# Airport guide robot

**Who needs it and why**
- Airports and large stations, which order from our catalogue. Their information desks can't cover every hall.
- An armless, self-driving robot on wheels, with a touchscreen and a head that turns and nods. It greets passengers, answers questions, shows flight data and leads people to gates.

**Volume and cost**
- 100 a year.
- Parts cost below €7,000 each; below €40,000 for all tooling.

**Size and mass**
- At most 700 mm wide and 700 mm long, to pass 800 mm doors; at most 1,700 mm high.
- At most 80 kg.

**Screen and head**
- Takes our 21.5 inch portrait touch monitor: case 316 x 520 x 40 mm, VESA 100 mount.
- The whole picture lies 550 to 1,250 mm above the floor, for children and wheelchair users too.
- The head turns at least 80° each way, and looks at least 20° up and 8° down.

**Driving**
- 1 m/s indoors, on stone floors that are sometimes wet.
- Climbs 1:12 ramps and crosses 10 mm sills.
- Stops from full speed within 350 mm on dry stone, and never drives off a step.

**Power**
- 24 V system; 8 hours at 110 W on average.
- Recharges after a shift within 6 hours, without staff, at our wall dock: two contacts 32 mm apart, 66 mm above the floor, 29.2 V, 10 A.

**Safety and abuse**
- A 100 N palm anywhere on the picture must not tip it over.
- Nothing breaks under a 200 N shove at the head, 20 N m turning the head, 10 N m nodding it, or 620 N on one wheel at a kerb.
- A 50 N touch on its front at shin height stops it.
- An emergency stop with contacts to IEC 60947-5-1 cuts all drives; the computers stay on.

**Design reasoning**

**1. What the brief asks of the structure**

My first allowance is 65 kg, but the parts add up to about 72, so I size the chassis for 700 N of weight, centred about 420 mm up. Three cases govern it: a palm at the top of the screen, a 200 N shove at the head 1,353 mm up, and a kerb that puts 620 N on one wheel. The head must also survive hands stronger than its motors.

**2. Keeping the drive wheels on the floor at a ramp**

Two driven wheels on the middle axle let the robot turn on the spot. Four casters stand around them, rigidly mounted so that the laser scanner stays level.

Drive wheels fixed to the same plate would hang in the air at the foot of a ramp. With caster contacts 195 mm ahead and 245 mm behind, the gap is 195 × 245 / 440 / 12 = 9 mm. So each wheel trails on a sprung arm with 11.5 mm of travel up and 14 down, which also covers a 10 mm sill.

Each tyre presses on the floor with 160 N. The pivot lies 131 mm ahead of the axle and 52 mm up, so driving adds 52/131 = 0.4 of the thrust to the tyres. At a grip of 0.6 the thrust is 0.6 × 320 / (1 − 0.24) = 253 N. The front casters carry about 220 N and need 220 × 0.93 = 205 N to climb a 10 mm sill.

The ramp takes 700/12 = 58 N, or 4.9 N m at the 170 mm wheels. The two hub motors give 10 N m rated and 30 peak. At 112 rpm they drive at 1 m/s. Their spring brakes close without power.

**3. Standing up to a sideways push**

With independent springs, only the casters, 110 mm from the middle, resist a roll: 380 N × 0.11 m = 42 N m, or 31 N at the head. A flat steel bar, 9.53 mm thick, therefore ties the two arms. They still rise together, but the body now leans on its tyres, 560 mm apart. I estimate that a tyre lifts at 120 N m and the robot goes over at 175.

Using the full 700 mm of width would raise the tipping force at the head only from about 130 N to 145. The model stays at 630 mm, which leaves 85 mm a side in an 800 mm door; the wider base that the feet under Trade-offs need leaves 50.

**4. Seeing a step before reaching it**

Braking takes load off the tyres: 0.6 × 320 / 1.24 = 155 N, or 2.2 m/s². I plan 2 m/s². From 1 m/s that is 250 mm, plus 40 mm of delay.

Sensors that look straight down see a step too late at that speed. Three floor sensors look 25° down through the scanner's slot and meet the floor at least 520 mm ahead of the front casters. Three downward sensors cover creeping and reversing.

**5. A heavy base and a light mast**

The base is 6.35 mm steel plate, tapped for most units, with its weight where it helps. The 8 kg battery lies on it: 25.6 V × 40 Ah = 1,024 Wh. Four posts carry an aluminium deck, and two 30 x 30 mm profiles rise from it. A welded frame would need a jig and straightening; the profiles come straight and are only sawn and tapped.

A 200 N shove puts 200 × 1.01 = 203 N m on the mast's foot. Shared by two profiles of 2.5 cm³ each, that is about 40 MPa.

The monitor leans back 15°, with its picture from 651 to 1,111 mm high.

**6. A head that gives way to hands**

- **Turning.** A gearmotor drives the hollow neck through a 24:96 gear pair. About 4 kg in a ball of 190 mm radius has some 0.1 kg m²; reaching 60°/s in 0.2 s takes 0.5 N m, and 1.8 is rated. A slip hub set to 0.75 N m gives way at 3 N m on the head. A stop pin 37 mm from the axis then takes up to 20/0.037 = 540 N.
- **Neck bearings.** Two 35 x 47 x 7 mm bearings stand 53 mm apart. The 200 N shove loads the upper one with about 1.1 kN, well below the usual static rating of about 4 kN.
- **Nodding.** A self-locking worm motor holds the head without power. Even 4 kg centred 50 mm off the axis needs only 2 N m of its 3. A friction clutch slips at 4 N m, and rubber-sleeved pins end the travel. A magnetic sensor on the yoke reads a magnet that nods with the head, so the angle is still known after a slip.
- **Leads.** Eight leads pass through the neck's 25 mm bore with slack for both axes. A rubber comb grips them below.

**7. Stopping the drives, not the computers**

The stop button on the back of the head, two bumper switches and a watchdog act on a safety relay. It opens two contactors in series, and only a reset button closes them. The front skirt is the bumper: it floats on four rubber bobbins, trips at 1.5 mm and about 40 N, and ends at 4 mm. A key releases the wheel brakes so that staff can push a stopped robot away.

**8. Large curved skins without large tools**

Injection moulds for shells a metre high would use up the tooling money. I form them from ABS sheet, 3 mm thick, and split the body where it is widest so that each half leaves its mould. Routed openings need only a jig. What forming can't give, such as sensor seats, side pods and shoulders, is printed in PA12 and painted.

**Making**
- Body, skirts, bezel and head shells: vacuum formed ABS, routed and drilled in jigs. Flat covers and hatch: cut ABS sheet.
- Lugs and bosses: printed ABS, so that solvent bonds them to the shells.
- Plates and brackets: laser cut steel or 5052 aluminium, bent where needed.
- Neck, trunnions, bushes and spring seats: turned. The gears are hobbed.
- Bought: hub motors, casters, gearmotors, bearings, clutch springs, battery, displays, computers, sensors and safety parts.

**Assembly and service**
1. Fit posts and casters to the base. Join both wheel arms with their bar, hang them below, then add springs and setting screws.
2. Add the wheel driver, sensors, scanner, dock contacts and battery.
3. Set on the deck with its profiles, then the electronics rack.
4. Build the neck on its plate and screw it to the profiles. Add screen and speaker, then the head.
5. Fit skirts, front shell, bezel, shoulders, rear shell, pods, wheel covers and hatch.

The rear hatch opens to the rack. With the rear shell and strap off, the battery lifts and comes out backward.

**Check against the brief**
- Width, length, height: met; 630, about 625 and, looking up, 1,533 mm. With the changes named below they become 700, 700 and 1,443 mm, switching edges included.
- Mass: about 72 kg by estimate, more than the 65 kg I set out with; to be weighed, and again at 78 kg with the ballast.
- Monitor and picture height: met; VESA 100, 651 to 1,111 mm, or 561 to 1,021 mm once the screen is lowered.
- Head travel: met; 90° each way, 25° up, 10° down.
- Speed and ramp: met by calculation. Sill: to be tested. On wet stone, at a grip of about 0.3, the tyres push with only 0.3 × 320 / (1 − 0.12) = 109 N of the 205 N needed, so a standing start is missed; a run-up, or larger casters with more load on the tyres, has to be worked out.
- Stopping: 290 mm on dry stone, to be tested. I expect 460 mm on wet stone, or 420 × 765/700 × 160/190 + 40 = 427 mm with the ballast and firmer springs named below, inside the floor sensors' 520. That is on the level: down a wet 1:12 ramp only 86 − 58 = 28 N brakes it, which takes about 1.3 m. The controller must drive slower there; the speed is still to be set.
- Steps: to be tested.
- 24 V and 8 hours: met by calculation with a new pack; 1,024/110 = 9.3 hours. Once aged below 880/1,024 = 86% of its capacity, the pack must be replaced.
- Recharge: met by calculation; a shift's 34 Ah at 7.2 A net takes 4.7 hours.
- Dock: met; 32 mm apart, 66 mm high, sprung by 6 mm.
- Palm on the screen: narrow, to be tested. At the picture's top edge it gives 100 N m. The front casters lift at 78, with the rear ones swung inward. The body then tilts about 4° and holds near 700 N × 0.171 m = 120 N m. That is thin; on the feet named below it becomes 765 × 0.33 = 252 N m.
- Shove: missed. The robot tips well below 200 N, as Trade-offs tells, and the fall can break it. The strength of head and mast is to be tested too.
- Twist and nod: strength to be tested.
- 620 N on one wheel: to be tested. It equals 620/9.81 = 63 kg, so the casters are rated for 70 kg each; 50 kg ones would be overloaded by a quarter.
- 50 N touch: missed. The bumper reaches 184 mm above the floor and should trip at about 40 N, to be tested; a touch higher up the shin works no switch. A switching edge in the stop circuit must cover the front up to the knee, leaving only the scanner's slot, the sonars and the loudspeaker open; its shape on the curved shell, its fixing and its wiring have to be worked out.
- Emergency stop: met in its circuit; a standard 22 mm button with two opening contacts. It cuts all four drives, and the computers, fed ahead of the contactors, stay on. Contacts to IEC 60947-5-1 aren't shown yet: the parts list must name the standard, and the maker's certificate must confirm it.
- Cost: not costed; parts against €7,000 and tooling against €40,000 must both be added up before release. Formed shells, cut sheet, stock profile and bought drives serve it.

**Trade-offs**
- A 200 N shove at the head tips the robot. It goes over at about 130 N sideways and, with the casters swung inward, at about 85 N fore and aft. Holding the shove would take a stance of about 770 mm both ways. Locking feet, lifted by the brake key, must therefore drop at the corners of a 700 mm square base when it stands or starts to tilt; skirt and dock contacts move out with it, below the floor sensors' view. With ballast to 78 kg, springs set to their full 190 N a tyre to carry it, and head and screen 90 mm lower, the feet need 2 × 200 × 1.263 / 765 = 0.66 m between them. The base has hardly more, so holding a standing robot has to be tested as well as catching a moving one. What drives, triggers and locks the feet, and where they and the ballast fit, has to be worked out.
- The bumper has 4 mm of travel and the robot needs 290 mm to stop, so a hit at full speed exceeds 50 N. So the controller halts it for whatever the scanner or sonars see in its path within 500 mm of its front, more than the 460 of a wet stop. Neither is safety-rated, though: a safety-rated scanner must halt the wheels itself, from further off than the 427 mm wet stop, and free them without a reset once the way is clear; its cost has to be worked out.
- The rear has no bumper; it reverses at 0.2 m/s behind four range probes. To crush nobody, its skirt needs a switching edge too, clear of all that the dock touches, or each docking would end in a stop that only staff can reset.
- When the head looks up, a gap opens at the collar. The clutch limits a pinch there to about 4/0.19 = 21 N. Whether that spares a child's finger is open; if a trial shows harm, the slot's edge needs a soft lip.

The model below has no feet, wider base, ballast, firmer spring setting, lowered head and screen, switching edges or safety-rated scanner yet; all of them must be in before it meets passengers.

design.py (build123d, millimetres) builds the pieces and their assembly, and ends with product, the parts list, where each made piece names the folder of its shop programs. Its other words: bodies: what moves as one, the first standing still; joins: how the copies of a body hold; joints: a tree, each at 0 in the pose drawn; stops: copies that meet at the end of a range; couples: gears, screws, belts and cables; followers: pushed along until they touch; rolls: how it runs on the floor; springs: their two ends; cables: drawn only; order: each copy with the way it comes from, and how far; show: about six seconds of the product at work; along: threaded on before the wire is fixed; yearly: how many are made in a year; spec: the ratings, loads, sizes and flows of such a product; drives: what moves each axis. Part 1 of 5:

FILE: design.py
"""Airport guide robot: two sprung hub wheels between four casters, a touchscreen in a formed body, and a head that turns and nods."""

import math
from bisect import bisect
from functools import cache
from itertools import accumulate

from build123d import *


# ---------------------------------------------------------------- body skin
WALL = 3  # of all formed shells
SEAM = 1
BOND = 0.15  # glue line
SKIRT_Z, SLOT_FLOOR_Z, SLOT_CEILING_Z, SLOT_BACK_Y, SLOT_R, BODY_TOP_Z = 26, 184, 226, -143, 14, 1168
COVER_X, COVER_Z, COVER_R, COVER_T = 311, 130, 158, 4  # the round wheel covers
FLARE = 56  # how far from a wheel cover the side swells out to it
# height, half width at the seam between front and rear
SIDE_ROWS = [(-10, 235), (26, 245), (75, 254), (135, 260), (230, 265), (330, 270), (420, 267), (500, 259), (625, 246), (780, 230), (1000, 208), (1170, 188), (1210, 184)]
# height, depth at the middle, depth at the corner, half width at the corner, length of the corner's blend
SKIRT_ROWS = [(-10, 308, 244, 186, 104), (26, 308, 264, 206, 92), (50, 308, 274, 215, 68), (75, 307, 278, 219, 51), (135, 307, 277, 218, 40),
              (184, 304, 270, 215, 30), (230, 302, 266, 215, 26), (330, 298, 262, 215, 26)]
FRONT_ROWS = SKIRT_ROWS + [(420, 293, 256, 213, 26), (470, 288, 249, 211, 26), (550, 272, 235, 207, 26), (625, 257, 223, 204, 25), (700, 243, 213, 201, 24),
                           (780, 227, 199, 199, 23), (860, 210, 183, 197, 22), (940, 191, 165, 195, 21), (1000, 172, 147, 193, 20), (1050, 152, 129, 189, 20),
                           (1090, 133, 111, 186, 21), (1130, 111, 92, 181, 26), (1155, 95, 80, 177, 34), (1170, 86, 73, 175, 38), (1210, 66, 58, 171, 38)]
REAR_ROWS = SKIRT_ROWS + [(420, 285, 263, 220, 40), (490, 270, 270, 223, 56), (550, 261, 261, 222, 60), (800, 223.5, 223.5, 206, 52), (1040, 187.5, 187.5, 188, 40),
                          (1080, 181.5, 181.5, 185, 40), (1130, 172, 172, 179, 48), (1170, 160, 160, 172, 66), (1210, 144, 144, 164, 70)]
HORN_FOOT, HORN_TIP = (-118, 1080), (-28, BODY_TOP_Z)  # (y, z): the slanted seam between the white side and the grey shoulder

# ---------------------------------------------------------------- ports in the skirt and the front shell
SONAR_D, SONAR_PITCH, SONAR_LOW_Z, SONAR_HIGH_Z = 16, 24, 135, 418
PROBE_D, PROBE_Z, PROBE_X = 20, 87, (76, 168, 238)
SONAR_HOLE, PROBE_HOLE, SENSOR_LIP = 14, 17, 0.8  # each sensor goes in from outside, and its lip takes a kick
CORNER_PAD = (234.5, -256.5, 48)  # x, y of its face, and its turn from straight ahead
SIDE_PAD = (283, -189, 91, 72)  # x, y, z of its face, and its turn
SLIT_W, SLIT_TOP_Z, SLIT_X, CORNER_SLIT_X, CORNER_SLIT_TURN = 2.4, 69, (30, 90, 150), (207, 249), 50
NOTCH_Z = 57

# ---------------------------------------------------------------- screen and bezel; v runs up the screen from the top of its active area, h out of it
SCREEN_LEAN = 15
SCREEN = Plane(origin=(0, -94, 1111), x_dir=(1, 0, 0), z_dir=(0, -math.cos(math.radians(SCREEN_LEAN)), math.sin(math.radians(SCREEN_LEAN))))
ACTIVE_W, ACTIVE_L = 268, 476
BEZEL_H = 3.3
BEZEL_CORNERS = [(167, 61, 52), (186, -160, 2000), (176, -562, 150), (104, -659, 110), (0, -667, 550)]  # x, v, radius
# v, half width of the level middle, h of the middle, half width of the rim, h of the rim
BEZEL_ROWS = [(-700, 24, 18, 70, 15), (-676, 26, 21.5, 84, 17), (-654, 30, 23, 96, 16), (-631, 40, 20.5, 124, 12), (-610, 50, 17.5, 144, 8), (-580, 66, 14, 161, 6),
              (-544, 92, 9, 172, 5), (-515, 135, BEZEL_H, 177, 7), (-470, 160, BEZEL_H, 178, 11), (-429, 162, BEZEL_H, 179, 13), (-346, 162, BEZEL_H, 181, 19),
              (-265, 162, BEZEL_H, 183, 23), (-187, 162, BEZEL_H, 184, 24), (-122, 162, BEZEL_H, 183, 22), (-70, 162, BEZEL_H, 179, 17), (-24, 160, BEZEL_H, 175, 11),
              (20, 156, BEZEL_H, 171, 5), (50, 154, BEZEL_H, 169, BEZEL_H), (90, 154, BEZEL_H, 169, BEZEL_H)]
GRILLE_V, GRILLE_R, GRILLE_PITCH, GRILLE_HOLE = -600, 54.5, 5, 2.5
GRILLE_H, GRILLE_TILT, FACET_TOP, FACET_FOOT = 13.6, 7, (102, 84), (40, -62)  # the flat facet that carries the grille
PINHOLE_V, PINHOLE_D = 47, 6

# ---------------------------------------------------------------- shoulders, pods and head
COLLAR_Y, COLLAR_Z, COLLAR_R, COLLAR_TILT = 36, 1221, 124, 13.5
# step, height on the skin, share of the way in to the collar, share of the way up to it
SHOULDER_ROWS = [(0, 1060, 0, 0), (5, 1110, 0, 0), (9, 1143, 0, 0), (12, 1160, 0, 0), (14, 1168, 0, 0), (16, 1170, 0.025, 0.08), (18, 1170, 0.11, 0.15), (21, 1170, 0.36, 0.28),
                 (24, 1170, 0.68, 0.5), (26, 1170, 0.88, 0.74), (28, 1170, 1, 1)]
SOCKET_A, SOCKET_C = 202.5, 198.2  # half axes of the hollow that the head turns in, about the pitch axis; ball and trims pass it by 2.5 and more in every pose
SHOULDER_WALL = 2.5
POD_AT, POD_LEAN, POD_W, POD_L, POD_R = (215, -25, 945), 13, 130, 292, 52
POD_SLOPE_Y, POD_SLOPE_Z, POD_CROWN = 0.07, -0.11, 9
POD_RECESS, POD_RECESS_AT, POD_RECESS_DEEP = (60, 86), (0, 5), 5
HEAD_Z, HEAD_A, HEAD_C = 1353, 190, 176
# The pitch axis lies where the underside of the ball has its centre, so that the gap at the collar stays even.
# Looking up, the neck slot comes out in front of the collar; the shield closes it behind, and the clutch lets it press a finger with only 20 N
PITCH_RISE = 18
PITCH_Z = HEAD_Z + PITCH_RISE
VISOR_W, VISOR_LOW, VISOR_HIGH = 280, -44, 92
VISOR_NOTCH = (58, 43, 66)  # half width at the top, half width and height at the foot
CAMERA_AT, CAMERA_D, RANGER_AT, RANGER_SIZE = (-22, 85), 13, (22, 85), (26, 11)
TRIM_FRONT, TRIM_BACK, TRIM_TOP, TRIM_FOOT, TRIM_T = -16, 56, -14, -126, 1.2
TRIM_GROOVE, TRIM_GROOVE_Y, TRIM_GROOVE_Z = (68, 3, 0.4), (-9, 3, 15), -66

# ---------------------------------------------------------------- rear of the shells
HATCH_W, HATCH_L, HATCH_Z = 250, 480, 800
DOCK_Z, DOCK_W, DOCK_H, SERVICE_Z, SERVICE_X = 66, 92, 34, 135, (19, 57)
REAR_PROBE_X, RECEIVER_X = (95, 185), 68  # it reverses at 0.2 m/s, watching through four probes; two receivers find the dock's beacon
NECK_D, LOOK_UP, LOOK_DOWN = 54, 25, 10
MICROPHONE_R, STOP_BUTTON_RISE = 33, 20

# ---------------------------------------------------------------- everything under the shells
T15, T2, T3, T5, T6, T10, T13 = 1.52, 1.9, 3.04, 4.76, 6.35, 9.53, 12.7  # stock sheet and plate
BEND_R = {T15: 2, T2: 2.5, T3: 4}
CLEAR = {3: 3.4, 4: 4.5, 5: 5.5, 6: 6.6, 8: 9}  # clearance holes, ISO 273
LEAD_IN = 0.5  # at the mouth of each seat
LEAD_WAY_D, SMALL_WAY_D, LARGE_WAY_D = 11, 20, 40  # cable ways, each with its grommet
BUSH_PLAY, BUSH_PRESS = 0.1, 0.04  # pressing a bush in takes 0.03 of its play
CLINCH_HOLE, INSERT_HOLE, TAPPING_HOLE = 5.4, 5, 2.8  # for M4 clinch nuts, M4 heat-set inserts and 3.5 tapping screws
DOWEL_D, DOWEL_L, DOWEL_PRESS, DOWEL_SLIP, DOWEL_DEPTH = 4, 10, 3.98, 4.03, 8  # ISO 8734; pressed into one piece, it slips into the other
DOWEL_M6, DOWEL_TIP = 0.012, (0.3, 0.6)
DIAMOND_D, DIAMOND_L, DIAMOND_LAND, DIAMOND_ANGLE = 3.99, 5.5, 1, 60  # the head of the second pin of each pair, 4 g6

# chassis
BASE_Z, BASE_T = 100, T6
BASE_TOP = BASE_Z + BASE_T
WHEEL_D, WHEEL_W, TRACK = 170, 50, 560
AXLE_D, AXLE_FLATS, AXLE_BORE = 17, 14, 10
ARM_X, AXLE_BLOCK, AXLE_BLOCK_Z, AXLE_CAP_Y = 223, (50.8, 64, 25.4), 81, 19
CASTER_X, CASTER_Y, CASTER_D, CASTER_TRAIL, CASTER_HOLES = 110, 220, 75, 25, (48, 36)  # as far ahead and behind as they can swivel inside the skirt
# Four rigid casters hold the body fore and aft. Each drive wheel trails on an arm, 11.5 up and 14 down; the foot or the crest of a 1:12 ramp asks for 9.
ARM_W, ARM_NOSE, ARM_TAIL, ARM_RISE, ARM_DROP = 50, -112, 76, 5.1, 6  # rise and drop in degrees
ARM_TOP = WHEEL_D / 2 - AXLE_FLATS / 2
PIVOT_Y, PIVOT_Z, PIVOT_D, PIVOT_BUSH_D = -131, 52, 8, 12
PIVOT_BLOCK, PIVOT_SCREW_X = (39, 25.4, 63.5), 11
GUIDE_Y, GUIDE_BOLT, WHEEL_NOTCH = 62, 50, (140, 42)
# A flat bar ties the two arms. They rise together freely, but one against the other only at 100 N/mm, so that sideways the body stands on its tyres.
# The robot weighs 700 N, centred 420 high. Sideways a tyre lifts at 120 N m, and it goes over at 175; backward the front casters lift at 78 to 97, as they are swivelled.
# Casters would lift in braking at 2.8 m/s2, which is past the tyres' grip, and in starting at 2.2, which the driver ramps at 0.8.
ROLL_BAR_W, ROLL_BAR_HOLES = 38, (17, 20)
ROLL_BAR_Y = ARM_NOSE + ROLL_BAR_W / 2
# Spring and wheel press on the floor with 160 N; a screw sets this 30 up or down. Driving forward adds 0.4 of the thrust, and braking hands as much to the casters.
SPRING_D, SPRING_WIRE, SPRING_COILS, SPRING_FREE = 32, 3, 6, 77
SPRING_POST, SPRING_POST_Y, SPRING_SEAT_H = 65, 88, 8
SPRING_CAP_T, SPRING_SETTING, SETTING_SCREW, SETTING_DEPTH = 3, 6, 30, 7
SPRING_Z, SPRING_PLATE_Z = AXLE_BLOCK_Z + AXLE_BLOCK[2], BASE_TOP + SPRING_POST
SPRING_TOP = SPRING_PLATE_Z - SPRING_SETTING - SPRING_CAP_T
SPRING_FITTED = SPRING_TOP - SPRING_Z
# The wheel driver hangs under the base plate. Each motor's lead reaches it in a free loop that crosses no edge, and a clip holds it before the plug.
DRIVER_Y, DRIVER_HOLES, DRIVER_PORT_Y, DRIVER_PORT_H = 55, (142, 50), 40, 16
HUB_LEAD_D, HUB_LOOP_X, LEAD_CLIP_X, LEAD_CLIP_TAB = 8, 160, 110, (13, 1.6)
# The battery lies on the base plate. With the rear shell and the strap off, it lifts 82 and comes out backward, over the skirt.
BATTERY, BATTERY_PLUG_H, TRAY_HOLES, TRAY_LIP, STRAP_X, STRAP_PAD = (260, 220, 125), 108, (296, 140), 28, 151, 4
TRAY_TOP = BASE_TOP + T3
# The front skirt is the bumper: it floats on four rubber bobbins. At 1.5 and 40 N it opens a switch in the stop circuit, and then its lugs land on the base plate's edge.
BOBBIN_D, BOBBIN_H, BOBBIN_STUD, BOBBIN_THREAD, BUMPER_TRAVEL = 15, 15, 10, 5, 4
PLUNGER_D, PLUNGER_L, PLUNGER_REACH, SWITCH_HOLES = 6, 18, 36, 26
PLUNGER_H = BOBBIN_H + 8
LIDAR_Y, LIDAR_D, LIDAR_POST = -200, 76, 65
SLOT_WALL_SCREWS = (110, -126)
COVER_SCREW_Y, COVER_SCREW_Z, COVER_FOOT_X = 112, 130, (262, 282)
# From 1 m/s the robot stops in 290: 40 of delay, and 250 at 2 m/s2; on wet stone in 460. Three floor sensors look down through the lidar slot, 520 and more ahead of the casters.
FLOOR_SENSORS, FLOOR_AIM = [(0, -274, 0), (146, -254, 20), (-146, -254, 20)], 25  # x and y of the window, and the turn outward; degrees below level
FLOOR_WINDOW, FLOOR_SETBACK, FLOOR_SENSOR_HOLES, FLOOR_SENSOR_L = (14, 40), 32, 25, 16
CLIFF_SENSORS, CLIFF_HOLES = [(0, -256, 180), (180, 250, -40), (-180, 250, 40)], 37  # x, y and turn; these look straight down beside the casters, for creeping and reversing
DOCK_PANEL_Y, DOCK_FACE_Y, DOCK_PIN_X, DOCK_PIN, DOCK_TRAVEL, DOCK_SPRING, DOCK_SCREWS = 264, 316, 37, 40, 6, 20, (16, 240)
CONTACT, CONTACT_X, CONTACT_SCREW_Z, CONTACT_LEAD_Z = (24, 24), 16, 4, -7
SERVICE_Y = 299

# mast
POST_D, POST_L, POSTS = 19.05, 228.5, (380, 224)
DECK_Z = BASE_TOP + POST_L
DECK_TOP = DECK_Z + T5
PILLAR, PILLAR_X, PILLAR_Y, PILLAR_L = 30, 120, 45, 780  # 30 x 30 profile, slot 8
GUSSET_SCREWS, GUSSET_FEET = (50, 125), (22, 150)
DECK_WAYS = [(172, 172), (-172, 172), (0, -185)]  # the rear ones lie beside the battery's way out
IMU_AT, FUSE_AT, CONTACTORS, DECK_UNIT_HOLES = (0, -20), (55, 205), [(-55, 250), (-55, 205)], 62
DIODES_AT, RELAY_AT, RESISTOR_AT = (55, 250), (140, 228), (-140, 228)
BRANCH_FUSES, BRANCH_FUSE_HOLES, BRANCH_TERMINAL_X = [(54, 160), (-54, 160), (54, 118)], 48, 14
RACK_LOW, RACK_HIGH, RACK_SCREW_Z, BOARD_POST, BOARD_T = 480, 1026, (500, 762, 1000), 10, 1.6
COMB_Z, COMB_T, COMB_PITCH, COMB_SCREW = RACK_HIGH + 10, 4, 10, (32, RACK_HIGH - 9)
# The leads through the neck, from right to left in the comb that grips them: diameter, and angle in the neck's bore.
NECK_LEADS = {"angle": (2.5, 205), "pitch": (4, 155), "camera": (3.5, 255), "microphones": (3.5, 105), "stop": (4, 50), "display supply": (3, 279), "display": (5, 310), "ranger": (3, 0)}
# on the rack, seen from behind: middle, and spacing of the holes
NAVIGATION, INTERFACE, AMPLIFIER = ((0, 950), (164, 80)), ((-32, 830), (138, 94)), ((76, 830), (44, 72))
CONTROLLER, ROUTER, POWER, CONVERTER = ((-44, 702), (112, 82)), ((68, 702), (0, 104)), ((-44, 578), (112, 92)), ((68, 578), (0, 86))
BOARD_RIM = 4
MONITOR, GLASS, VESA = (316, 520, 40), (310, 514, 3), 100
SCREEN_SCREW_X, SCREEN_PLATE_V, BEZEL_BOSS_V, SUPPORT_V, SUPPORT_SCREW_Z = 165.5, (-180, -340), (-100, -260, -400), (-20, -460), (740, 1030)
SCREEN_PLATE_X = SCREEN_SCREW_X + 9
BEZEL_PAD = (12, 30)
SPEAKER_BOX, SPEAKER_DEEP, SPEAKER_HOLES, SPEAKER_GASKET, SPEAKER_LEAD_D, SPEAKER_LEAD_X = (116, 116, 35), 32, 84, 1.4, 2, 3
LUG_W, LUG_H, LUG_TAIL = 18, 16, 9
LUGS = {"deck": (2.8, 21), "top": (7.8, 18), "nape": (13.6, 21)}  # lean of the face at the wall, and its distance from the screw
DECK_LUG_X, TOP_LUG_Y, NAPE_BLOCK_X = 120, -20, 90
SKIRT_LUG_X, SKIRT_LUG_REACH, SKIRT_LUG_LEG, SKIRT_LUG_Z = ((122, 258), (148, 258)), 28, 13, (62, 178, 191)  # x in front and behind; the heights: foot, top in front, and top behind, where it laps the shell
RIB_DEEP, RIB_SCREW_X, RIB_THREAD, RIB_GAP = 16, (222, 166), 12, 0.2  # the ribs that back the side seams
CLIP_Z, CLIP_STAGGER, CLIP_W, CLIP_REACH, CLIP_SLOPE = (560, 860), 40, 24, (9, 23), 0.09
VISOR_LAP, VISOR_LEDGE, VISOR_FRAME_T = 8, 7, 2
HATCH_FRAME_T, HATCH_SCREW_X, HATCH_SCREW_V, FAN, FAN_HOLES, FAN_AT = 6, 116, (-190, 0, 190), (80, 25), 71.5, (48, 165)

# neck
NECK_PLATE_Z = DECK_TOP + PILLAR_L
NECK_Z = NECK_PLATE_Z + T5
BEARING_BORE, BEARING_D, BEARING_W, BEARING_PRESS, BEARING_SLIP = 35, 47, 7, 0.02, 0.03  # 6807; the outer rings are pressed into N7 seats, the inner ones slide on the shaft
HOUSING_D, HOUSING_L, HOUSING_FLANGE_D, HOUSING_FLANGE_T, HOUSING_SCREW_R = 56, 60, 92, 8, 37
NECK_BORE, NECK_TOP, NECK_TAIL, GEAR_SEAT_D, GEAR_SCREW_R, YOKE_SCREW_R = 25, 82, 66, 39, 23.25, 20
MODULE, GEAR_TEETH, PINION_TEETH, BACKLASH, GEAR_Z, GEAR_T = 1, 96, 24, 0.1, 6, 8
PINION_Y = MODULE * (GEAR_TEETH + PINION_TEETH) / 2
# The pinion sits on a slip hub that gives at 0.75 N m, 3 at the head; a hand then turns the head to its stop, and the home switch finds it again.
PINION_W, SLIP_HUB_D, SLIP_SLEEVE_D, SLIP_THREAD, PINION_SCREW_Z = 10, 20, 12, (10, 14, 22), 5.5
YAW, STOP_PIN_R, HOME_ANGLE, HOME_SCREW_R, MAGNET_D, MAGNET_T = 90, 37, 30, 59, 10, 3
STOP_PIN_D, STOP_PIN_L = 8, 26  # ISO 8752; it bears 20 N m from two hands on the head
YAW_MOTOR_OFFSET, YAW_MOTOR_SCREW_R, YAW_MOTOR_BOSS_D, MESH_SETTING = 7, 15.5, 12, 0.8  # the motor shifts in its holes to set the mesh
SHOULDER_SPACER = 45
YOKE_Z = NECK_Z + NECK_TOP
YOKE_X, YOKE_W, YOKE_SCREW_Y, YOKE_DOWEL_Y = 50, 60, 18, 8
SHIELD_R, SHIELD_WALL, SHIELD_W, SHIELD_ARC, SHIELD_SCREW_Y = 188.6, 2, 90, 48, 40
PITCH_MOTOR_HOLES, PITCH_SHAFT_D, PITCH_KEY = [(14, 12), (-14, 12), (14, -28), (-14, -28)], 10, (3, 6.3)
TRUNNION_D, TRUNNION_BUSH_D, TRUNNION_PILOT_D, TRUNNION_FLANGE_D, TRUNNION_FLANGE_T, TRUNNION_SCREW_R = 16, 20, 22, 46, 5, 18
BUSH_FLANGE, TRUNNION_PLAY, BUFFER_R, BUFFER_D = 2, 0.4, 42, 12
MOTOR_SPIGOT = 2  # it enters the bore that holds the bush, so that motor and trunnion are in line
# Two disc springs press the left cheek on a lining with 540 N. It slips at 4 N m, under the motor's peak, and a hand then nods the head to its buffers.
CLUTCH_D, CLUTCH_BORE, CLUTCH_FLANGE_T, LINING_T, THRUST_T, DISC_FITTED = 40, 20, 3, 1, 1.5, 2  # each spring is 2.3 high when free
CLUTCH_CAP_H, SHAFT_WASHER_T = THRUST_T + 2 * DISC_FITTED, 3
# A sensor on the right yoke cheek reads a magnet in the idle trunnion, so the nod is known at power-up and after a slip.
ANGLE_SENSOR, ANGLE_SENSOR_Y, ANGLE_MAGNET = (40, 48, 11), -10, (6, 3)

# head frame
CHEEK_X, CHEEK_L, CHEEK_H, CHEEK_FLANGE = 57, 210, 116, 35
DISPLAY, DISPLAY_Z, DISPLAY_HOLES, DISPLAY_FEET = (165, 100, 7), 22, 75, 5
MASK_WINDOW, MASK_T = (154, 86, 2), 12
SENSOR_POST, CAMERA_HOLES, RANGER_HOLES, SHELF_Z, MICROPHONE_POST_R = 35, 25, 35, 129.3, 22
CAPSULE_D, MICROPHONE_GASKET_W, MICROPHONE_GASKET_T = 5, 12, 6


# ================================================================ the skin
FRONT, REAR = -1, 1
ON = (Align.CENTER, Align.CENTER, Align.MIN)
UNDER = (Align.CENTER, Align.CENTER, Align.MAX)


def sin(angle):
    return math.sin(math.radians(angle))


def cos(angle):
    return math.cos(math.radians(angle))


def ease(t):
    t = min(max(t, 0), 1)
    return t * t * (3 - 2 * t)


def steps(first, last, count):
    return [first + (last - first) * k / count for k in range(count + 1)]


def solve(function, low, high):
    """Where a rising function passes zero."""
    for _ in range(40):
        low, high = (low, middle) if function(middle := (low + high) / 2) > 0 else (middle, high)
    return low


def between(rows, at):
    """A row's sizes anywhere between the given rows, on curves that never overshoot them."""
    k = min(max(bisect([row[0] for row in rows], at) - 1, 0), len(rows) - 2)
    span = rows[k + 1][0] - rows[k][0]
    t = (at - rows[k][0]) / span
    sizes = []
    for i in range(1, len(rows[0])):
        before, rate, after = ((rows[j + 1][i] - rows[j][i]) / (rows[j + 1][0] - rows[j][0]) for j in (max(k - 1, 0), k, min(k + 1, len(rows) - 2)))
        start, end = (2 * rate * other / (rate + other) if rate * other > 0 else 0 for other in (before, after))
        sizes.append(rows[k][i] + span * (rate * t * t * (3 - 2 * t) + start * t * (1 - t) ** 2 + end * t * t * (t - 1)))
    return sizes


@cache
def skin_row(half, z):
    return *between(FRONT_ROWS if half == FRONT else REAR_ROWS, z), *between(SIDE_ROWS, z)


def skin_xy(half, z, u):
    """The outside at height z. u runs from the middle (0) over the face (to 1), round the corner (to 2) and along the side to the seam (3)."""
    deep, corner_y, corner_x, blend, wide = skin_row(half, z)
    face_end, side_start = corner_x - blend, corner_y - blend

    def face_y(x):
        return deep - (deep - corner_y) * (x / corner_x) ** 2

    def side_x(y):
        t = 1 - y / corner_y
        return corner_x + (wide - corner_x) * (0.35 * t + 0.65 * ease(t))

    if u <= 1:
        x, y = face_end * u, face_y(face_end * u)
    elif u <= 2:
        t = u - 1
        x = (1 - t) ** 2 * face_end + 2 * t * (1 - t) * corner_x + t * t * side_x(side_start)
        y = (1 - t) ** 2 * face_y(face_end) + 2 * t * (1 - t) * corner_y + t * t * side_start
    else:
        y = side_start * (3 - u)
        x = side_x(y)
    off_cover = math.hypot(y, z - COVER_Z) - COVER_R
    swell = math.exp(-off_cover / FLARE) if off_cover > 0 else 1.4 - 0.4 * math.exp(off_cover / FLARE / 0.4)
    return x * (1 + (COVER_X / side_x(y) - 1) * swell), half * y


def skin_normal(half, z, u):
    (x0, y0), (x1, y1), (x2, y2), (x3, y3) = (skin_xy(half, *at) for at in ((z, u - 0.002), (z, u + 0.002), (z - 0.5, u), (z + 0.5, u)))
    return Vector(x1 - x0, y1 - y0, 0).cross(Vector(x3 - x2, y3 - y2, 1)).normalized() * -half


def skin_point(half, z, u, depth=0):
    """The point at height z that lies so deep under the outside."""
    point = Vector(*skin_xy(half, z, u), z)
    if not depth:
        return point
    n = skin_normal(half, z, u)
    return point - Vector(n.X, n.Y, 0) * (depth / (1 - n.Z ** 2))


def skin_u(half, z, x):
    return solve(lambda u: skin_xy(half, z, u)[0] - abs(x), 0, 3)


def on_skin(half, z, x):
    """A plane on the outside at x and z, facing out, its own x level."""
    u, flip = skin_u(half, z, x), -1 if x < 0 else 1
    point, n = skin_point(half, z, u), skin_normal(half, z, u)
    return Plane((flip * point.X, point.Y, z), x_dir=(-n.Y, flip * n.X, 0), z_dir=(flip * n.X, n.Y, n.Z))


def skin_points(half, z, depth, count=30):
    """Points at even steps from the middle to the seam."""
    fine = steps(0, 3, 300)
    flat = [skin_xy(half, z, u) for u in fine]
    run = [0, *accumulate(math.dist(a, b) for a, b in zip(flat, flat[1:]))]
    spots = [(min(bisect(run, s) - 1, len(run) - 2), s) for s in steps(0, run[-1], count)]
    return [skin_point(half, z, fine[k] + (fine[1] - fine[0]) * (s - run[k]) / (run[k + 1] - run[k]), depth) for k, s in spots]


def curve(points):
    return Edge.make_spline(points, parameters=list(range(len(points))))


def skin_curve(half, z, depth):
    points = skin_points(half, z, depth)
    return curve([Vector(-p.X, p.Y, z) for p in points[:0:-1]] + points)


def closed(*edges):
    """A section from curves, their ends joined by straight lines."""
    return Wire([e for a, b in zip(edges, edges[1:] + edges[:1]) for e in (a, Edge.make_line(a @ 1, b @ 0))])


def band(outer, inner):
    """A wall's section between two curves that run the same way."""
    return Wire([outer, Edge.make_line(outer @ 1, inner @ 1), inner, Edge.make_line(inner @ 0, outer @ 0)])


SKIRT_LEVELS = steps(-6, 218, 14)
BODY_LEVELS = [*accumulate([150] + [min(12 * 1.07 ** k, 32) for k in range(39)])]


@cache
def shell_blank(half, skirt):
    """A half shell as formed, cut to its height and at the wheel covers."""
    levels = SKIRT_LEVELS if skirt else BODY_LEVELS
    low, high = (SKIRT_Z, SLOT_FLOOR_Z - (WALL + BOND if half == FRONT else SEAM)) if skirt else (SLOT_FLOOR_Z, BODY_TOP_Z)
    with BuildPart() as blank:
        add(Solid.make_loft([band(skin_curve(half, z, 0), skin_curve(half, z, WALL)) for z in levels]))
        with Locations((0, half * (400 + SEAM / 2), low)):
            Box(2 * COVER_X - (2 * SEAM if skirt and half == FRONT else 0), 800, high - low, align=ON, mode=Mode.INTERSECT)  # the bumper slides between the covers
    return blank.part


def skin_patch(low, high, first_u, last_u, count):
    """Rows of points just outside a part of the front half: what a bonded pad or pod sits on."""
    return [[skin_point(FRONT, z, u, -BOND) for u in steps(first_u, last_u, count)] for z in steps(low, high, 8)]


def rounded_outline(corners):
    """A face from corners (x, y, radius)."""
    with BuildSketch() as outline:
        Polygon(*[c[:2] for c in corners], align=None)
        for x, y, radius in corners:
            if radius:
                fillet(outline.vertices().sort_by_distance((x, y, 0))[0], radius)
    face = outline.face()
    return face if face.normal_at().Z > 0 else -face


def both_sides(corners):
    """The corners of an outline's right half, and their mirror images."""
    return corners + [(-x, *rest) for x, *rest in corners[::-1] if x]


def signs(*points):
    """Each point on both sides of the middle."""
    return [(side * x, *rest) for x, *rest in points for side in (1, -1)]


def square(x, y, centre=(0, 0)):
    return [(centre[0] + i * x / 2, centre[1] + j * y / 2) for i in (1, -1) for j in (1, -1)]


def ring(radius, angles):
    return [(radius * cos(a), radius * sin(a)) for a in angles]


def facing(x, y, z, turn):
    """An upright plane that faces ahead, turned so far to the side that x lies on."""
    turn = math.copysign(turn, x)
    return Plane((x, y, z), x_dir=(cos(turn), sin(turn), 0), z_dir=(sin(turn), -cos(turn), 0))


def prism(face, plane, start, end):
    return Solid.extrude(plane.offset(start) * face, plane.z_dir * (end - start))


PROBE_PLANES = [on_skin(FRONT, PROBE_Z, side * x) for x in PROBE_X for side in (1, -1)]
LOW_SONARS, HIGH_SONARS = ([on_skin(FRONT, z, side * SONAR_PITCH / 2) for side in (1, -1)] for z in (SONAR_LOW_Z, SONAR_HIGH_Z))
CORNER_PADS = [facing(side * CORNER_PAD[0], CORNER_PAD[1], SONAR_LOW_Z, CORNER_PAD[2]).offset(1.5) for side in (1, -1)]
CORNER_SONARS = [pad.shift_origin(pad.origin + pad.x_dir * side * end * SONAR_PITCH / 2) for end in (1, -1) for side, pad in zip((1, -1), CORNER_PADS)]
REAR_PROBES = [on_skin(REAR, SERVICE_Z, side * x) for x in REAR_PROBE_X for side in (1, -1)]
RECEIVERS = [on_skin(REAR, DOCK_Z, side * RECEIVER_X) for side in (1, -1)]
SIDE_PROBES = [facing(side * SIDE_PAD[0], *SIDE_PAD[1:]) for side in (1, -1)]
CORNER_SLITS = [facing(*on_skin(FRONT, SLIT_TOP_Z, side * x).origin, CORNER_SLIT_TURN) for side in (1, -1) for x in CORNER_SLIT_X]
REAR_LEAN = math.degrees(math.atan((skin_row(REAR, HATCH_Z)[0] - skin_row(REAR, HATCH_Z + 100)[0]) / 100))
HATCH = Plane((0, skin_row(REAR, HATCH_Z)[0], HATCH_Z), x_dir=(-1, 0, 0), z_dir=(0, cos(REAR_LEAN), sin(REAR_LEAN)))
FROM_BEHIND = Plane((0, 0, 0), x_dir=(-1, 0, 0), z_dir=(0, 1, 0))


def bezel_outline(grown=0):
    outline = rounded_outline(both_sides(BEZEL_CORNERS))
    return Face(outline.outer_wire().offset_2d(grown)) if grown else outline


def above_horns(lift=0):
    """What lies above the slanted seam of the shoulders, as an outline in y and z."""
    (y0, z0), (y1, z1) = HORN_FOOT, HORN_TIP
    return rounded_outline([(y0 - (y1 - y0), z0 - (z1 - z0) + lift, 0), (y1, z1 + lift, 0), (250, z1 + lift, 0), (250, 1400, 0), (y0 - (y1 - y0), 1400, 0)])


def slit(width):
    """An upright slit that runs out at the foot of the skirt, about its round top."""
    with BuildSketch() as outline:
        with Locations((0, -30)):
            SlotOverall(60, width, rotation=90)
    return outline.face()


def make_front_skirt():
    with BuildPart() as skirt:
        add(shell_blank(FRONT, True))
        with Locations(*PROBE_PLANES, *SIDE_PROBES):
            Cylinder(PROBE_HOLE / 2, 80, mode=Mode.SUBTRACT)
        with Locations(*LOW_SONARS, *CORNER_SONARS):
            Cylinder(SONAR_HOLE / 2, 50, mode=Mode.SUBTRACT)
        slits = [facing(x, -300, SLIT_TOP_Z, 0) for x, in signs(*zip(SLIT_X))] + CORNER_SLITS
        add([prism(slit(SLIT_W), plane, -45, 30) for plane in slits], mode=Mode.SUBTRACT)
        with Locations(((SLIT_X[0] + SLIT_X[2]) / 2, -300, NOTCH_Z)):
            Box(SLIT_X[2] - SLIT_X[0], 80, 50, align=UNDER, mode=Mode.SUBTRACT)
    return skirt.part


def dock_window():
    return rounded_outline([(x, DOCK_Z + z, 6) for x, z in both_sides([(DOCK_W / 2 + 2, DOCK_H / 2 + 2), (DOCK_W / 2 + 2, -DOCK_H / 2 - 2)])])


SERVICE_HOLE, SERVICE_PORTS = 25, signs(*[(x, SERVICE_Z) for x in SERVICE_X])


def make_rear_skirt():
    with BuildPart() as skirt:
        add(shell_blank(REAR, True))
        add(prism(dock_window(), FROM_BEHIND, 280, 320), mode=Mode.SUBTRACT)
        with Locations(FROM_BEHIND.offset(300)), Locations(*SERVICE_PORTS):
            Cylinder(SERVICE_HOLE / 2, 40, mode=Mode.SUBTRACT)
        with Locations(*REAR_PROBES, *RECEIVERS):
            Cylinder(PROBE_HOLE / 2, 20, mode=Mode.SUBTRACT)
    return skirt.part


def slot_outline():
    """The lidar slot in y and z, with room for its ceiling."""
    top = SLOT_CEILING_Z + WALL + BOND
    return rounded_outline([(SLOT_BACK_Y, top, SLOT_R), (SLOT_BACK_Y - 200, top, 0), (SLOT_BACK_Y - 200, top - 100, 0), (SLOT_BACK_Y, top - 100, 0)])


def make_front_shell():
    with BuildPart() as shell:
        add(shell_blank(FRONT, False))
        add(prism(bezel_outline(SEAM), SCREEN, -25, 90), mode=Mode.SUBTRACT)
        add(prism(above_horns(), Plane.YZ, -250, 250), mode=Mode.SUBTRACT)
        add(prism(slot_outline(), Plane.YZ, -350, 350), mode=Mode.SUBTRACT)
        with Locations(*HIGH_SONARS):
            Cylinder(SONAR_HOLE / 2, 20, mode=Mode.SUBTRACT)
    return shell.part


def hatch_outline(grown=0):
    return rounded_outline([(x, y, 30 + grown) for x, y in both_sides([(HATCH_W / 2 + grown, HATCH_L / 2 + grown), (HATCH_W / 2 + grown, -HATCH_L / 2 - grown)])])


def make_rear_shell():
    with BuildPart() as shell:
        add(shell_blank(REAR, False))
        add(prism(hatch_outline(SEAM), HATCH, -10, 10), mode=Mode.SUBTRACT)
        with Locations(*REAR_SHELL_SCREWS):
            Cylinder(CLEAR[4] / 2, 20, mode=Mode.SUBTRACT)
    return shell.part


def slot_plate(z, back=SEAM / 2, side=0):
    """The floor or ceiling of the lidar slot, flush with the skin at height z, with gaps to the slot wall and the wheel covers."""
    with BuildPart() as plate:
        extrude(Pos(0, 0, -z) * Face(closed(skin_curve(FRONT, z, 0))), WALL, dir=(0, 0, 1))
        with Locations((0, SLOT_BACK_Y - back, 0)):
            Box(2 * (COVER_X - side), 200, 20, align=(Align.CENTER, Align.MAX, Align.CENTER), mode=Mode.INTERSECT)
    return plate.part


FLOOR_WINDOWS = [Plane((x, y, SLOT_CEILING_Z + WALL + BOND), x_dir=facing(x, y, 0, turn).x_dir, z_dir=(0, 0, 1)) for x, y, turn in FLOOR_SENSORS]
FLOOR_EYE = Plane((0, 0, 0), x_dir=(1, 0, 0), z_dir=(0, -cos(FLOOR_AIM), -sin(FLOOR_AIM))).offset(-FLOOR_SETBACK)  # a sensor's seat on its holder


def make_slot_ceiling():
    corner_y = SLOT_BACK_Y - SLOT_R
    wall = skin_point(FRONT, SLOT_CEILING_Z + WALL, solve(lambda u: skin_point(FRONT, SLOT_CEILING_Z + WALL, u, WALL).Y - corner_y, 2, 3), WALL)
    with BuildPart() as ceiling:
        add(slot_plate(SLOT_CEILING_Z + WALL))
        with Locations(*signs((math.floor(wall.X) + 19, corner_y + 20))):
            Box(40, 40, 20, mode=Mode.SUBTRACT)  # clears the slot's round corner
        with BuildSketch(*FLOOR_WINDOWS):
            RectangleRounded(*FLOOR_WINDOW, 3)
        extrude(amount=-SLOT_CEILING_Z - 2 * WALL, mode=Mode.SUBTRACT)
    return ceiling.part


def make_sensor_holder():
    """Aims a floor sensor; its spigot fills a window of the slot's ceiling."""
    with BuildPart() as holder:
        with BuildSketch(FLOOR_EYE):
            RectangleRounded(FLOOR_SENSOR_HOLES + 9, 18, 2)
        extrude(amount=2 * FLOOR_SETBACK)
        split(bisect_by=Plane.XY)
        Box(FLOOR_SENSOR_HOLES + 13, FLOOR_WINDOW[1] + 6, 2, align=ON)
        with BuildSketch():
            RectangleRounded(FLOOR_WINDOW[0] - 0.5, FLOOR_WINDOW[1] - 0.5, 3)
        extrude(amount=-WALL)
        with Locations(FLOOR_EYE):
            Cylinder(5, 2 * FLOOR_SETBACK, align=ON, mode=Mode.SUBTRACT)
            with Locations(*signs((FLOOR_SENSOR_HOLES / 2, 0))):
                Cylinder(TAPPING_HOLE / 2, 13, align=ON, mode=Mode.SUBTRACT)
    return holder.part


def make_slot_floor():
    with BuildPart() as floor:
        add(slot_plate(SLOT_FLOOR_Z - WALL, BUMPER_TRAVEL + SEAM, SEAM))
        with BuildSketch():
            with Locations((0, LIDAR_Y + 50)):
                SlotCenterToCenter(100, LIDAR_D + 2 * BUMPER_TRAVEL + 4, rotation=90)  # passes round the lidar
        extrude(amount=WALL, mode=Mode.SUBTRACT)
    return floor.part


def make_wheel_cover():  # a piece of its own, for reaching the wheel
    with BuildPart() as cover:
        with BuildSketch():
            Circle(COVER_R)
            split(bisect_by=Plane((0, SKIRT_Z - COVER_Z, 0), z_dir=(0, 1, 0)))
        extrude(amount=COVER_T)
        with Locations(*signs((COVER_SCREW_Y, COVER_SCREW_Z - COVER_Z, COVER_T))):
            CounterSinkHole(CLEAR[4] / 2, 4.5, counter_sink_angle=90)
    return cover.part


HATCH_SCREWS = signs(*[(HATCH_SCREW_X, v) for v in HATCH_SCREW_V])
FAN_SCREWS = [hole for centre in signs(FAN_AT) for hole in square(FAN_HOLES, FAN_HOLES, centre)]


def make_hatch():
    with BuildPart() as hatch:
        with BuildSketch():
            add(hatch_outline())
            with Locations(*HATCH_SCREWS, *FAN_SCREWS):
                Circle(CLEAR[4] / 2, mode=Mode.SUBTRACT)
            for v in range(-32, 33, 8):
                with Locations(*signs((FAN_AT[0], FAN_AT[1] + v), (FAN_AT[0], v - FAN_AT[1]))):
                    SlotOverall(2 * round(math.sqrt(38 ** 2 - v * v)), 4, mode=Mode.SUBTRACT)
        extrude(amount=WALL)
    return hatch.part


def make_hatch_frame():
    with BuildPart() as frame:
        with BuildSketch():
            add(hatch_outline(14))
            add(hatch_outline(-18), mode=Mode.SUBTRACT)
            with Locations(*HATCH_SCREWS):
                Circle(INSERT_HOLE / 2, mode=Mode.SUBTRACT)
        extrude(amount=HATCH_FRAME_T)
    return frame.part


def bezel_section(v, depth):
    """Across the bezel: level in the middle, then curving up to the rim and on past it."""
    def height(x, v):
        level, middle, wide, rim = between(BEZEL_ROWS, v)
        t = max(abs(x) - level, 0) / (wide - level)
        rise = t * t / 1.2 / 0.7 if t < 0.6 else (t - 0.3) / 0.7
        return middle + (rim - middle) * rise

    across = [-x for x in BEZEL_COLUMNS[:0:-1]] + BEZEL_COLUMNS
    slopes = [math.hypot(1, height(x + 0.5, v) - height(x - 0.5, v), height(x, v + 0.5) - height(x, v - 0.5)) for x in across]
    return Edge.make_spline([(x, v, height(x, v) - depth * slope) for x, slope in zip(across, slopes)], parameters=across)


BEZEL_COLUMNS = [0, 20, 40, 60, 80, 100, 120, 138, 151, 160, 167, 174, 182, 192]
BEZEL_LEVELS = steps(-690, 75, 38)
GRILLE = [(x, v) for v in range(-50, 51, GRILLE_PITCH) for x in range(-50, 51, GRILLE_PITCH) if math.hypot(x, v) < GRILLE_R]
SCREEN_WINDOW = (ACTIVE_W + 1, ACTIVE_L + 1, 1.6)  # its corners are rounded


FACET = Plane((0, GRILLE_V, GRILLE_H), x_dir=(1, 0, 0), z_dir=(0, sin(GRILLE_TILT), cos(GRILLE_TILT)))


def bezel_body(depth):
    """All that lies behind the bezel's face, or so deep behind it."""
    sections = [bezel_section(v, depth) for v in BEZEL_LEVELS]
    with BuildPart() as body:
        add(Solid.make_loft([closed(s, Edge.make_line(*[(p.X + math.copysign(2, p.X), p.Y, -14) for p in (s @ 1, s @ 0)])) for s in sections]))
        for h, grown in ((0, 0), (7, 28)):
            with BuildSketch(FACET.offset(h - depth)):
                Polygon(*both_sides([(FACET_TOP[0] + 1.5 * grown, FACET_TOP[1] + grown), (FACET_FOOT[0] + 0.7 * grown, FACET_FOOT[1] - grown)])[::-1], align=None)
        loft(mode=Mode.SUBTRACT)
    return body.part


def make_bezel():
    with BuildPart() as bezel:
        add(bezel_body(0))
        add(prism(bezel_outline(), Plane.XY, -10, 60), mode=Mode.INTERSECT)
        with BuildSketch():
            with Locations((0, -ACTIVE_L / 2)):
                RectangleRounded(*SCREEN_WINDOW)
            with Locations((0, PINHOLE_V)):
                Circle(PINHOLE_D / 2)
        extrude(amount=30, both=True, mode=Mode.SUBTRACT)
        add(bezel_body(WALL), mode=Mode.SUBTRACT)
        with Locations(FACET):
            Cylinder(GRILLE_R + 2, 4 * WALL, mode=Mode.SUBTRACT)
    with BuildPart() as grille:
        with BuildSketch(FACET):
            Circle(GRILLE_R + 2)
            with Locations(*GRILLE):
                Circle(GRILLE_HOLE / 2, mode=Mode.SUBTRACT)
        extrude(amount=-WALL)
    return bezel.part.fuse(grille.part, glue=True)


@cache
def ball(a, c):
    """A flattened ball about the origin, its seam at the back."""
    with BuildPart() as solid:
        with BuildSketch(Plane.YZ):
            Ellipse(a, c)
            split(bisect_by=Plane.YZ)
        revolve(axis=Axis.Z)
    return solid.part

def shoulder_body(depth):
    """The left shoulder, solid: the skin runs up, rolls over and climbs to the collar."""
    count = 30
    collar = Plane((0, COLLAR_Y, COLLAR_Z - depth), x_dir=(1, 0, 0), z_dir=(0, -sin(COLLAR_TILT), cos(COLLAR_TILT)))
    rim = [collar.from_local_coords(((COLLAR_R - depth) * sin(a), -(COLLAR_R - depth) * cos(a), 0)) for a in steps(0, 180, count)]
    sections = []
    for k in steps(0, SHOULDER_ROWS[-1][0], 42):
        z, inward, up = between(SHOULDER_ROWS, k)
        level = skin_points(FRONT, z - depth, depth, 13) + skin_points(REAR, z - depth, depth, count - 13)[-2::-1]
        row = [Vector(p.X + (q.X - p.X) * inward, p.Y + (q.Y - p.Y) * inward, p.Z + (q.Z - p.Z) * up) for p, q in zip(level, rim)]
        sections.append(curve([Vector(-p.X, p.Y, p.Z) for p in (row[2], row[1])] + row + [Vector(-p.X, p.Y, p.Z) for p in (row[-2], row[-3])]))
    return Solid.make_loft([closed(section) for section in sections])


COLLAR_BOSS, SHOULDER_BOSSES, SHOULDER_BOSS_Z = (112, -16), [(148, 22), (132, 94)], NECK_Z + SHOULDER_SPACER


@cache
def shoulder_solid(depth):
    """All that lies under the left shoulder's face, or so deep under it."""
    with BuildPart() as solid:
        add(shoulder_body(depth))
        with Locations((0, 0, PITCH_Z)):
            add(ball(SOCKET_A + depth, SOCKET_C + depth), rotation=(0, 0, 90), mode=Mode.SUBTRACT)
    return solid.part


@cache
def shoulder_shell():
    """The left half of the grey top, from the bezel to the back, with a boss for each screw."""
    bosses = [(x, y, SHOULDER_BOSS_Z) for x, y in (COLLAR_BOSS, *SHOULDER_BOSSES)]
    with BuildPart() as room:
        add(shoulder_solid(SHOULDER_WALL))
        with Locations(*bosses):
            Cylinder(5.5, 80, align=ON, mode=Mode.SUBTRACT)
    with BuildPart() as shell:
        add(shoulder_solid(0))
        add(room.part, mode=Mode.SUBTRACT)
        add(prism(above_horns(SEAM), Plane.YZ, BOND / 2, 250), mode=Mode.INTERSECT)
        add(prism(bezel_outline(BOND), SCREEN, -5, 90), mode=Mode.SUBTRACT)
        with Locations((0, 0, BODY_TOP_Z)):
            Cylinder(NECK_D / 2 + 3, 60, mode=Mode.SUBTRACT)
        with Locations(*bosses):
            Cylinder(INSERT_HOLE / 2, 10, align=ON, mode=Mode.SUBTRACT)
    return shell.part


def shoulder_quarter(half):
    with BuildPart() as quarter:
        add(shoulder_shell())
        with Locations((0, half * (150 + SEAM / 4), BODY_TOP_Z)):
            Box(500, 300, 300, mode=Mode.INTERSECT)
    return quarter.part


@cache
def make_left_collar():  # the two collars are bonded to the bezel, filled and painted with it, so that the front shows no seam
    return shoulder_quarter(FRONT)


@cache
def make_left_shoulder():  # the two shoulders are bonded into one, which closes round the neck from behind
    return shoulder_quarter(REAR)


def mirrored(part, plane=Plane.YZ):
    with BuildPart() as other:
        add(mirror(part, plane, mode=Mode.PRIVATE))
    return other.part


def make_right_collar():
    return mirrored(make_left_collar())


def make_right_shoulder():
    return mirrored(make_left_shoulder())


@cache
def make_left_pod():
    face = Plane(POD_AT, x_dir=Vector(POD_SLOPE_Y * cos(POD_LEAN) - POD_SLOPE_Z * sin(POD_LEAN), cos(POD_LEAN), -sin(POD_LEAN)), z_dir=(1, -POD_SLOPE_Y, -POD_SLOPE_Z))
    # inset from the outline, height over the pod's face: a rim with a rolled edge, and a crown inside a groove
    rim = [(0, -45), (0, -5), (1, -2.2), (3, -0.5), (6, 0)]
    crown = [(8.5, -1.6), *[(9 + 36 * (1 - cos(a)), POD_CROWN * sin(a)) for a in steps(0, 90, 6)]]
    hollow = [(2.5, -46), (2.5, -6), (6, -4), (12, -4), (14, 0.5), (28, POD_CROWN - 4), (44, POD_CROWN - 2.5)]

    def stack(rows):
        with BuildPart() as solid:
            for inset, h in rows:
                with BuildSketch(face.offset(h)):
                    RectangleRounded(POD_W - 2 * inset, POD_L - 2 * inset - 2 * max(inset - 14, 0), POD_R - inset * 0.9)
            loft(ruled=True)
        return solid.part

    def recess(wall):
        with BuildPart() as solid:
            for h, grown in ((POD_CROWN - POD_RECESS_DEEP - wall, wall / 2 - POD_RECESS_DEEP), (POD_CROWN + 1, 1.5 * wall + 1)):
                with BuildSketch(face.offset(h)), Locations(POD_RECESS_AT):
                    Ellipse(POD_RECESS[0] / 2 + grown, POD_RECESS[1] / 2 + grown)
            loft()
        return solid.part

    side = [row + [row[-1] + Vector(0, y, 0) for y in steps(0, 120, 10)[1:]] for row in skin_patch(770, 1120, 2, 3, 14)]
    with BuildPart() as pod:
        add(stack(rim))
        add(prism(rounded_outline([(x, y, POD_R - 7) for x, y in both_sides([(POD_W / 2 - 7, POD_L / 2 - 7), (POD_W / 2 - 7, 7 - POD_L / 2)])]), face, -1.5, 1), mode=Mode.SUBTRACT)
        add(stack(crown))
        add([stack(hollow) - recess(SHOULDER_WALL), recess(0)], mode=Mode.SUBTRACT)
        add(Solid.make_loft([closed(curve(row), Edge.make_line((120, 130, row[0].Z), (120, -220, row[0].Z))) for row in side]), mode=Mode.SUBTRACT)
    return pod.part


def make_right_pod():
    return mirrored(make_left_pod())


def sensor_pad(plane, width, height, spread, depth, ports, hole):  # bonded on, since the formed skirt can't have such undercuts
    """A raised seat on the skirt that aims its sensors."""
    behind = [skin_points(FRONT, z, -BOND, 45)[8:] for z in steps(plane.origin.Z - 36, plane.origin.Z + 36, 6)]
    with BuildPart() as pad:
        for h, grown in ((0, 0), (-depth, spread)):
            with BuildSketch(plane.offset(h)):
                RectangleRounded(width + 2 * grown, height + 2 * grown, 6 + grown)
        loft()
        with Locations(*ports):
            Cylinder(hole / 2 + 0.1, 3 * depth, mode=Mode.SUBTRACT)
        add(Solid.make_loft([closed(curve(row), Edge.make_line((100, 10, row[0].Z), (60, 10, row[0].Z))) for row in behind]), mode=Mode.SUBTRACT)
    return pad.part


@cache
def make_left_corner_pad():
    return sensor_pad(CORNER_PADS[0], 46, 24, 11, 18, CORNER_SONARS[::2], SONAR_HOLE)


def make_right_corner_pad():
    return mirrored(make_left_corner_pad())


@cache
def make_left_side_pad():
    return sensor_pad(SIDE_PROBES[0], 27, 30, 11, 36, SIDE_PROBES[:1], PROBE_HOLE)


def make_right_side_pad():
    return mirrored(make_left_side_pad())


# The head's pieces are built about the middle of the ball.
def head_blank(half):
    with BuildPart() as blank:
        add(ball(HEAD_A, HEAD_C))
        add(ball(HEAD_A - WALL, HEAD_C - WALL), mode=Mode.SUBTRACT)
        split(bisect_by=Plane.XZ.offset(SEAM / 2))
        if half == REAR:
            mirror(about=Plane.XZ, mode=Mode.REPLACE)
    return blank.part


def visor_outline(grown=0):
    top, foot, foot_z = VISOR_NOTCH
    with BuildSketch() as outline:
        with Locations((0, (VISOR_LOW + VISOR_HIGH) / 2)):
            SlotOverall(VISOR_W, VISOR_HIGH - VISOR_LOW)
        Polygon((foot, foot_z), (2 * top - foot, 2 * VISOR_HIGH - foot_z), (foot - 2 * top, 2 * VISOR_HIGH - foot_z), (-foot, foot_z), align=None, mode=Mode.SUBTRACT)
        fillet(outline.vertices().filter_by(lambda v: abs(v.X) < top + 1), 5)
    return Face(outline.face().outer_wire().offset_2d(grown)) if grown else outline.face()


def neck_slot():
    """The opening that the neck passes as the head nods, seen from above."""
    half_w = NECK_D / 2 + 2
    ahead, behind = ((HEAD_C + PITCH_RISE) * sin(a) + half_w / cos(a) for a in (LOOK_DOWN + 1, LOOK_UP + 1))
    with BuildSketch() as outline:
        with Locations((0, (behind - ahead) / 2)):
            SlotOverall(ahead + behind, 2 * half_w, rotation=90)
    return outline.face()


MICROPHONE_PORTS, MICROPHONE_PORT_D = ring(MICROPHONE_R, steps(22.5, 337.5, 7)), 2
FACE_BOSSES, FACE_BOSS_D, REAR_CUPS, CUP_HOLE = square(128, 208), 14, square(156, 80), 9
STOP_BUTTON = Plane((0, HEAD_A * cos(STOP_BUTTON_RISE), HEAD_C * sin(STOP_BUTTON_RISE)), x_dir=(-1, 0, 0), z_dir=(0, cos(STOP_BUTTON_RISE) / HEAD_A, sin(STOP_BUTTON_RISE) / HEAD_C))
STOP_BUTTON_HOLE = 22.5  # IEC 60947-5-1, 22 mm


def make_face_shell():
    with BuildPart() as shell:
        add(head_blank(FRONT))
        with BuildSketch(Plane.XZ):
            add(visor_outline(BOND))
            with Locations(CAMERA_AT):
                Circle(CAMERA_D / 2)
            with Locations(RANGER_AT):
                RectangleRounded(*RANGER_SIZE, 1.6)  # round corners
        extrude(amount=HEAD_A + 5, mode=Mode.SUBTRACT)
        add(prism(neck_slot(), Plane.XY, -HEAD_C - 5, -100), mode=Mode.SUBTRACT)
        with Locations(*[(x, y, HEAD_C) for x, y in MICROPHONE_PORTS if y < 0]):
            Cylinder(MICROPHONE_PORT_D / 2, 30, mode=Mode.SUBTRACT)
    return shell.part


def make_visor():
    with BuildPart() as visor:
        add(head_blank(FRONT))
        add(prism(visor_outline(), Plane.XZ, 50, HEAD_A + 5), mode=Mode.INTERSECT)
    return visor.part


def make_visor_frame():
    """A ledge behind the visor's opening, set true by its notches at the upper bosses."""
    with BuildPart() as frame:
        add(ball(HEAD_A - WALL - BOND, HEAD_C - WALL - BOND))
        add(ball(HEAD_A - WALL - BOND - VISOR_FRAME_T, HEAD_C - WALL - BOND - VISOR_FRAME_T), mode=Mode.SUBTRACT)
        with BuildSketch(Plane.XZ):
            add(visor_outline(VISOR_LAP))
            add(visor_outline(-VISOR_LEDGE), mode=Mode.SUBTRACT)
            with Locations(*FACE_BOSSES):
                Circle(FACE_BOSS_D / 2 + 0.3, mode=Mode.SUBTRACT)
        extrude(amount=HEAD_A, mode=Mode.INTERSECT)
    return frame.part


def make_rear_head_shell():
    with BuildPart() as shell:
        add(head_blank(REAR))
        add(prism(neck_slot(), Plane.XY, -HEAD_C - 5, -100), mode=Mode.SUBTRACT)
        with Locations(*[(x, y, HEAD_C) for x, y in MICROPHONE_PORTS if y > 0]):
            Cylinder(MICROPHONE_PORT_D / 2, 30, mode=Mode.SUBTRACT)
        with Locations(FROM_BEHIND.offset(HEAD_A - 20)), Locations(*REAR_CUPS):
            Cylinder(CUP_HOLE / 2, 40, mode=Mode.SUBTRACT)
        with Locations(STOP_BUTTON):
            Cylinder(STOP_BUTTON_HOLE / 2, 20, mode=Mode.SUBTRACT)
    return shell.part


@cache
def make_left_head_trim():
    outline = rounded_outline([(TRIM_FRONT, TRIM_TOP, 4), (TRIM_FRONT - 8, TRIM_FOOT, 6), (TRIM_BACK - 16, TRIM_FOOT, 20), (TRIM_BACK, TRIM_TOP, 20)])
    with BuildPart() as grooves:
        with BuildSketch(Plane.YZ):
            with Locations(*[(y, TRIM_GROOVE_Z) for y in TRIM_GROOVE_Y]):
                SlotOverall(*TRIM_GROOVE[:2], rotation=90)
        extrude(amount=HEAD_A + 10)
        add(ball(HEAD_A + BOND + TRIM_T - TRIM_GROOVE[2], HEAD_C + BOND + TRIM_T - TRIM_GROOVE[2]), mode=Mode.SUBTRACT)
    with BuildPart() as trim:
        add(ball(HEAD_A + BOND + TRIM_T, HEAD_C + BOND + TRIM_T))
        add(ball(HEAD_A + BOND, HEAD_C + BOND), mode=Mode.SUBTRACT)
        add(prism(outline, Plane.YZ, 60, HEAD_A + 10), mode=Mode.INTERSECT)
        add(grooves.part, mode=Mode.SUBTRACT)
    return trim.part


def make_right_head_trim():
    return mirrored(make_left_head_trim())


# ================================================================ what holds the shells
def lug(lean, reach):
    """A block bonded to a shell's wall, with an insert for one upright screw. Its x points at the wall."""
    with BuildPart() as block:
        with BuildSketch():
            add(rounded_outline([(-LUG_TAIL, LUG_W / 2, 6), (-LUG_TAIL, -LUG_W / 2, 6), (reach + 3, -LUG_W / 2, 0), (reach + 3, LUG_W / 2, 0)]))
            Circle(INSERT_HOLE / 2, mode=Mode.SUBTRACT)
        extrude(amount=LUG_H)
        split(bisect_by=Plane((reach, 0, LUG_H / 2), z_dir=(-cos(lean), 0, -sin(lean))))
    return block.part


def block_face(lean, reach):
    return Plane((reach, 0, LUG_H / 2), x_dir=(0, 1, 0), z_dir=(cos(lean), 0, sin(lean)))


def shell_block(lean, reach):
    """A lug that stays on the frame, with a second insert that the rear shell is screwed to from outside."""
    with BuildPart() as block:
        add(lug(lean, reach))
        with Locations(block_face(lean, reach)):
            Hole(INSERT_HOLE / 2, 12)
    return block.part


def make_deck_block():
    return shell_block(*LUGS["deck"])


def make_nape_block():
    return shell_block(*LUGS["nape"])


def make_deck_lug():
    return lug(*LUGS["deck"])


def make_top_lug():
    return lug(*LUGS["top"])


def lug_places(half, z, u, lean, reach):
    """A pair of lugs that stand on height z, set against the wall with a glue line at their nearest point."""
    middle = z + LUG_H / 2
    wall, n = skin_point(half, middle, u, WALL), skin_normal(half, middle, u)
    out = Vector(n.X, n.Y, 0).normalized()
    near = [skin_point(half, middle + dz, u + du, WALL) - wall for dz in steps(-LUG_H / 2, LUG_H / 2, 2) for du in steps(-0.4, 0.4, 80) if u + du <= 3]
    gap = max(-p.dot(out) - p.Z * sin(lean) for p in near if abs(p.cross(out).Z) < LUG_W / 2 + 1)
    at = wall - out * (reach + gap + BOND / 2)
    return [Plane((side * at.X, at.Y, z), x_dir=(side * out.X, out.Y, 0), z_dir=(0, 0, 1)) for side in (1, -1)]


def through_wall(block, lean, reach):
    """Where the screw of a block bears on the outside of the rear shell."""
    face = Plane(block.location * block_face(lean, reach).location)

    def outside(distance):
        point = face.offset(distance).origin
        return point.Y - skin_xy(REAR, point.Z, skin_u(REAR, point.Z, point.X))[1]

    return face.offset(solve(outside, 0, 2 * WALL))


DECK_LUGS, DECK_BLOCKS = (lug_places(half, DECK_Z - LUG_H, skin_u(half, DECK_Z, DECK_LUG_X), *LUGS["deck"]) for half in (FRONT, REAR))
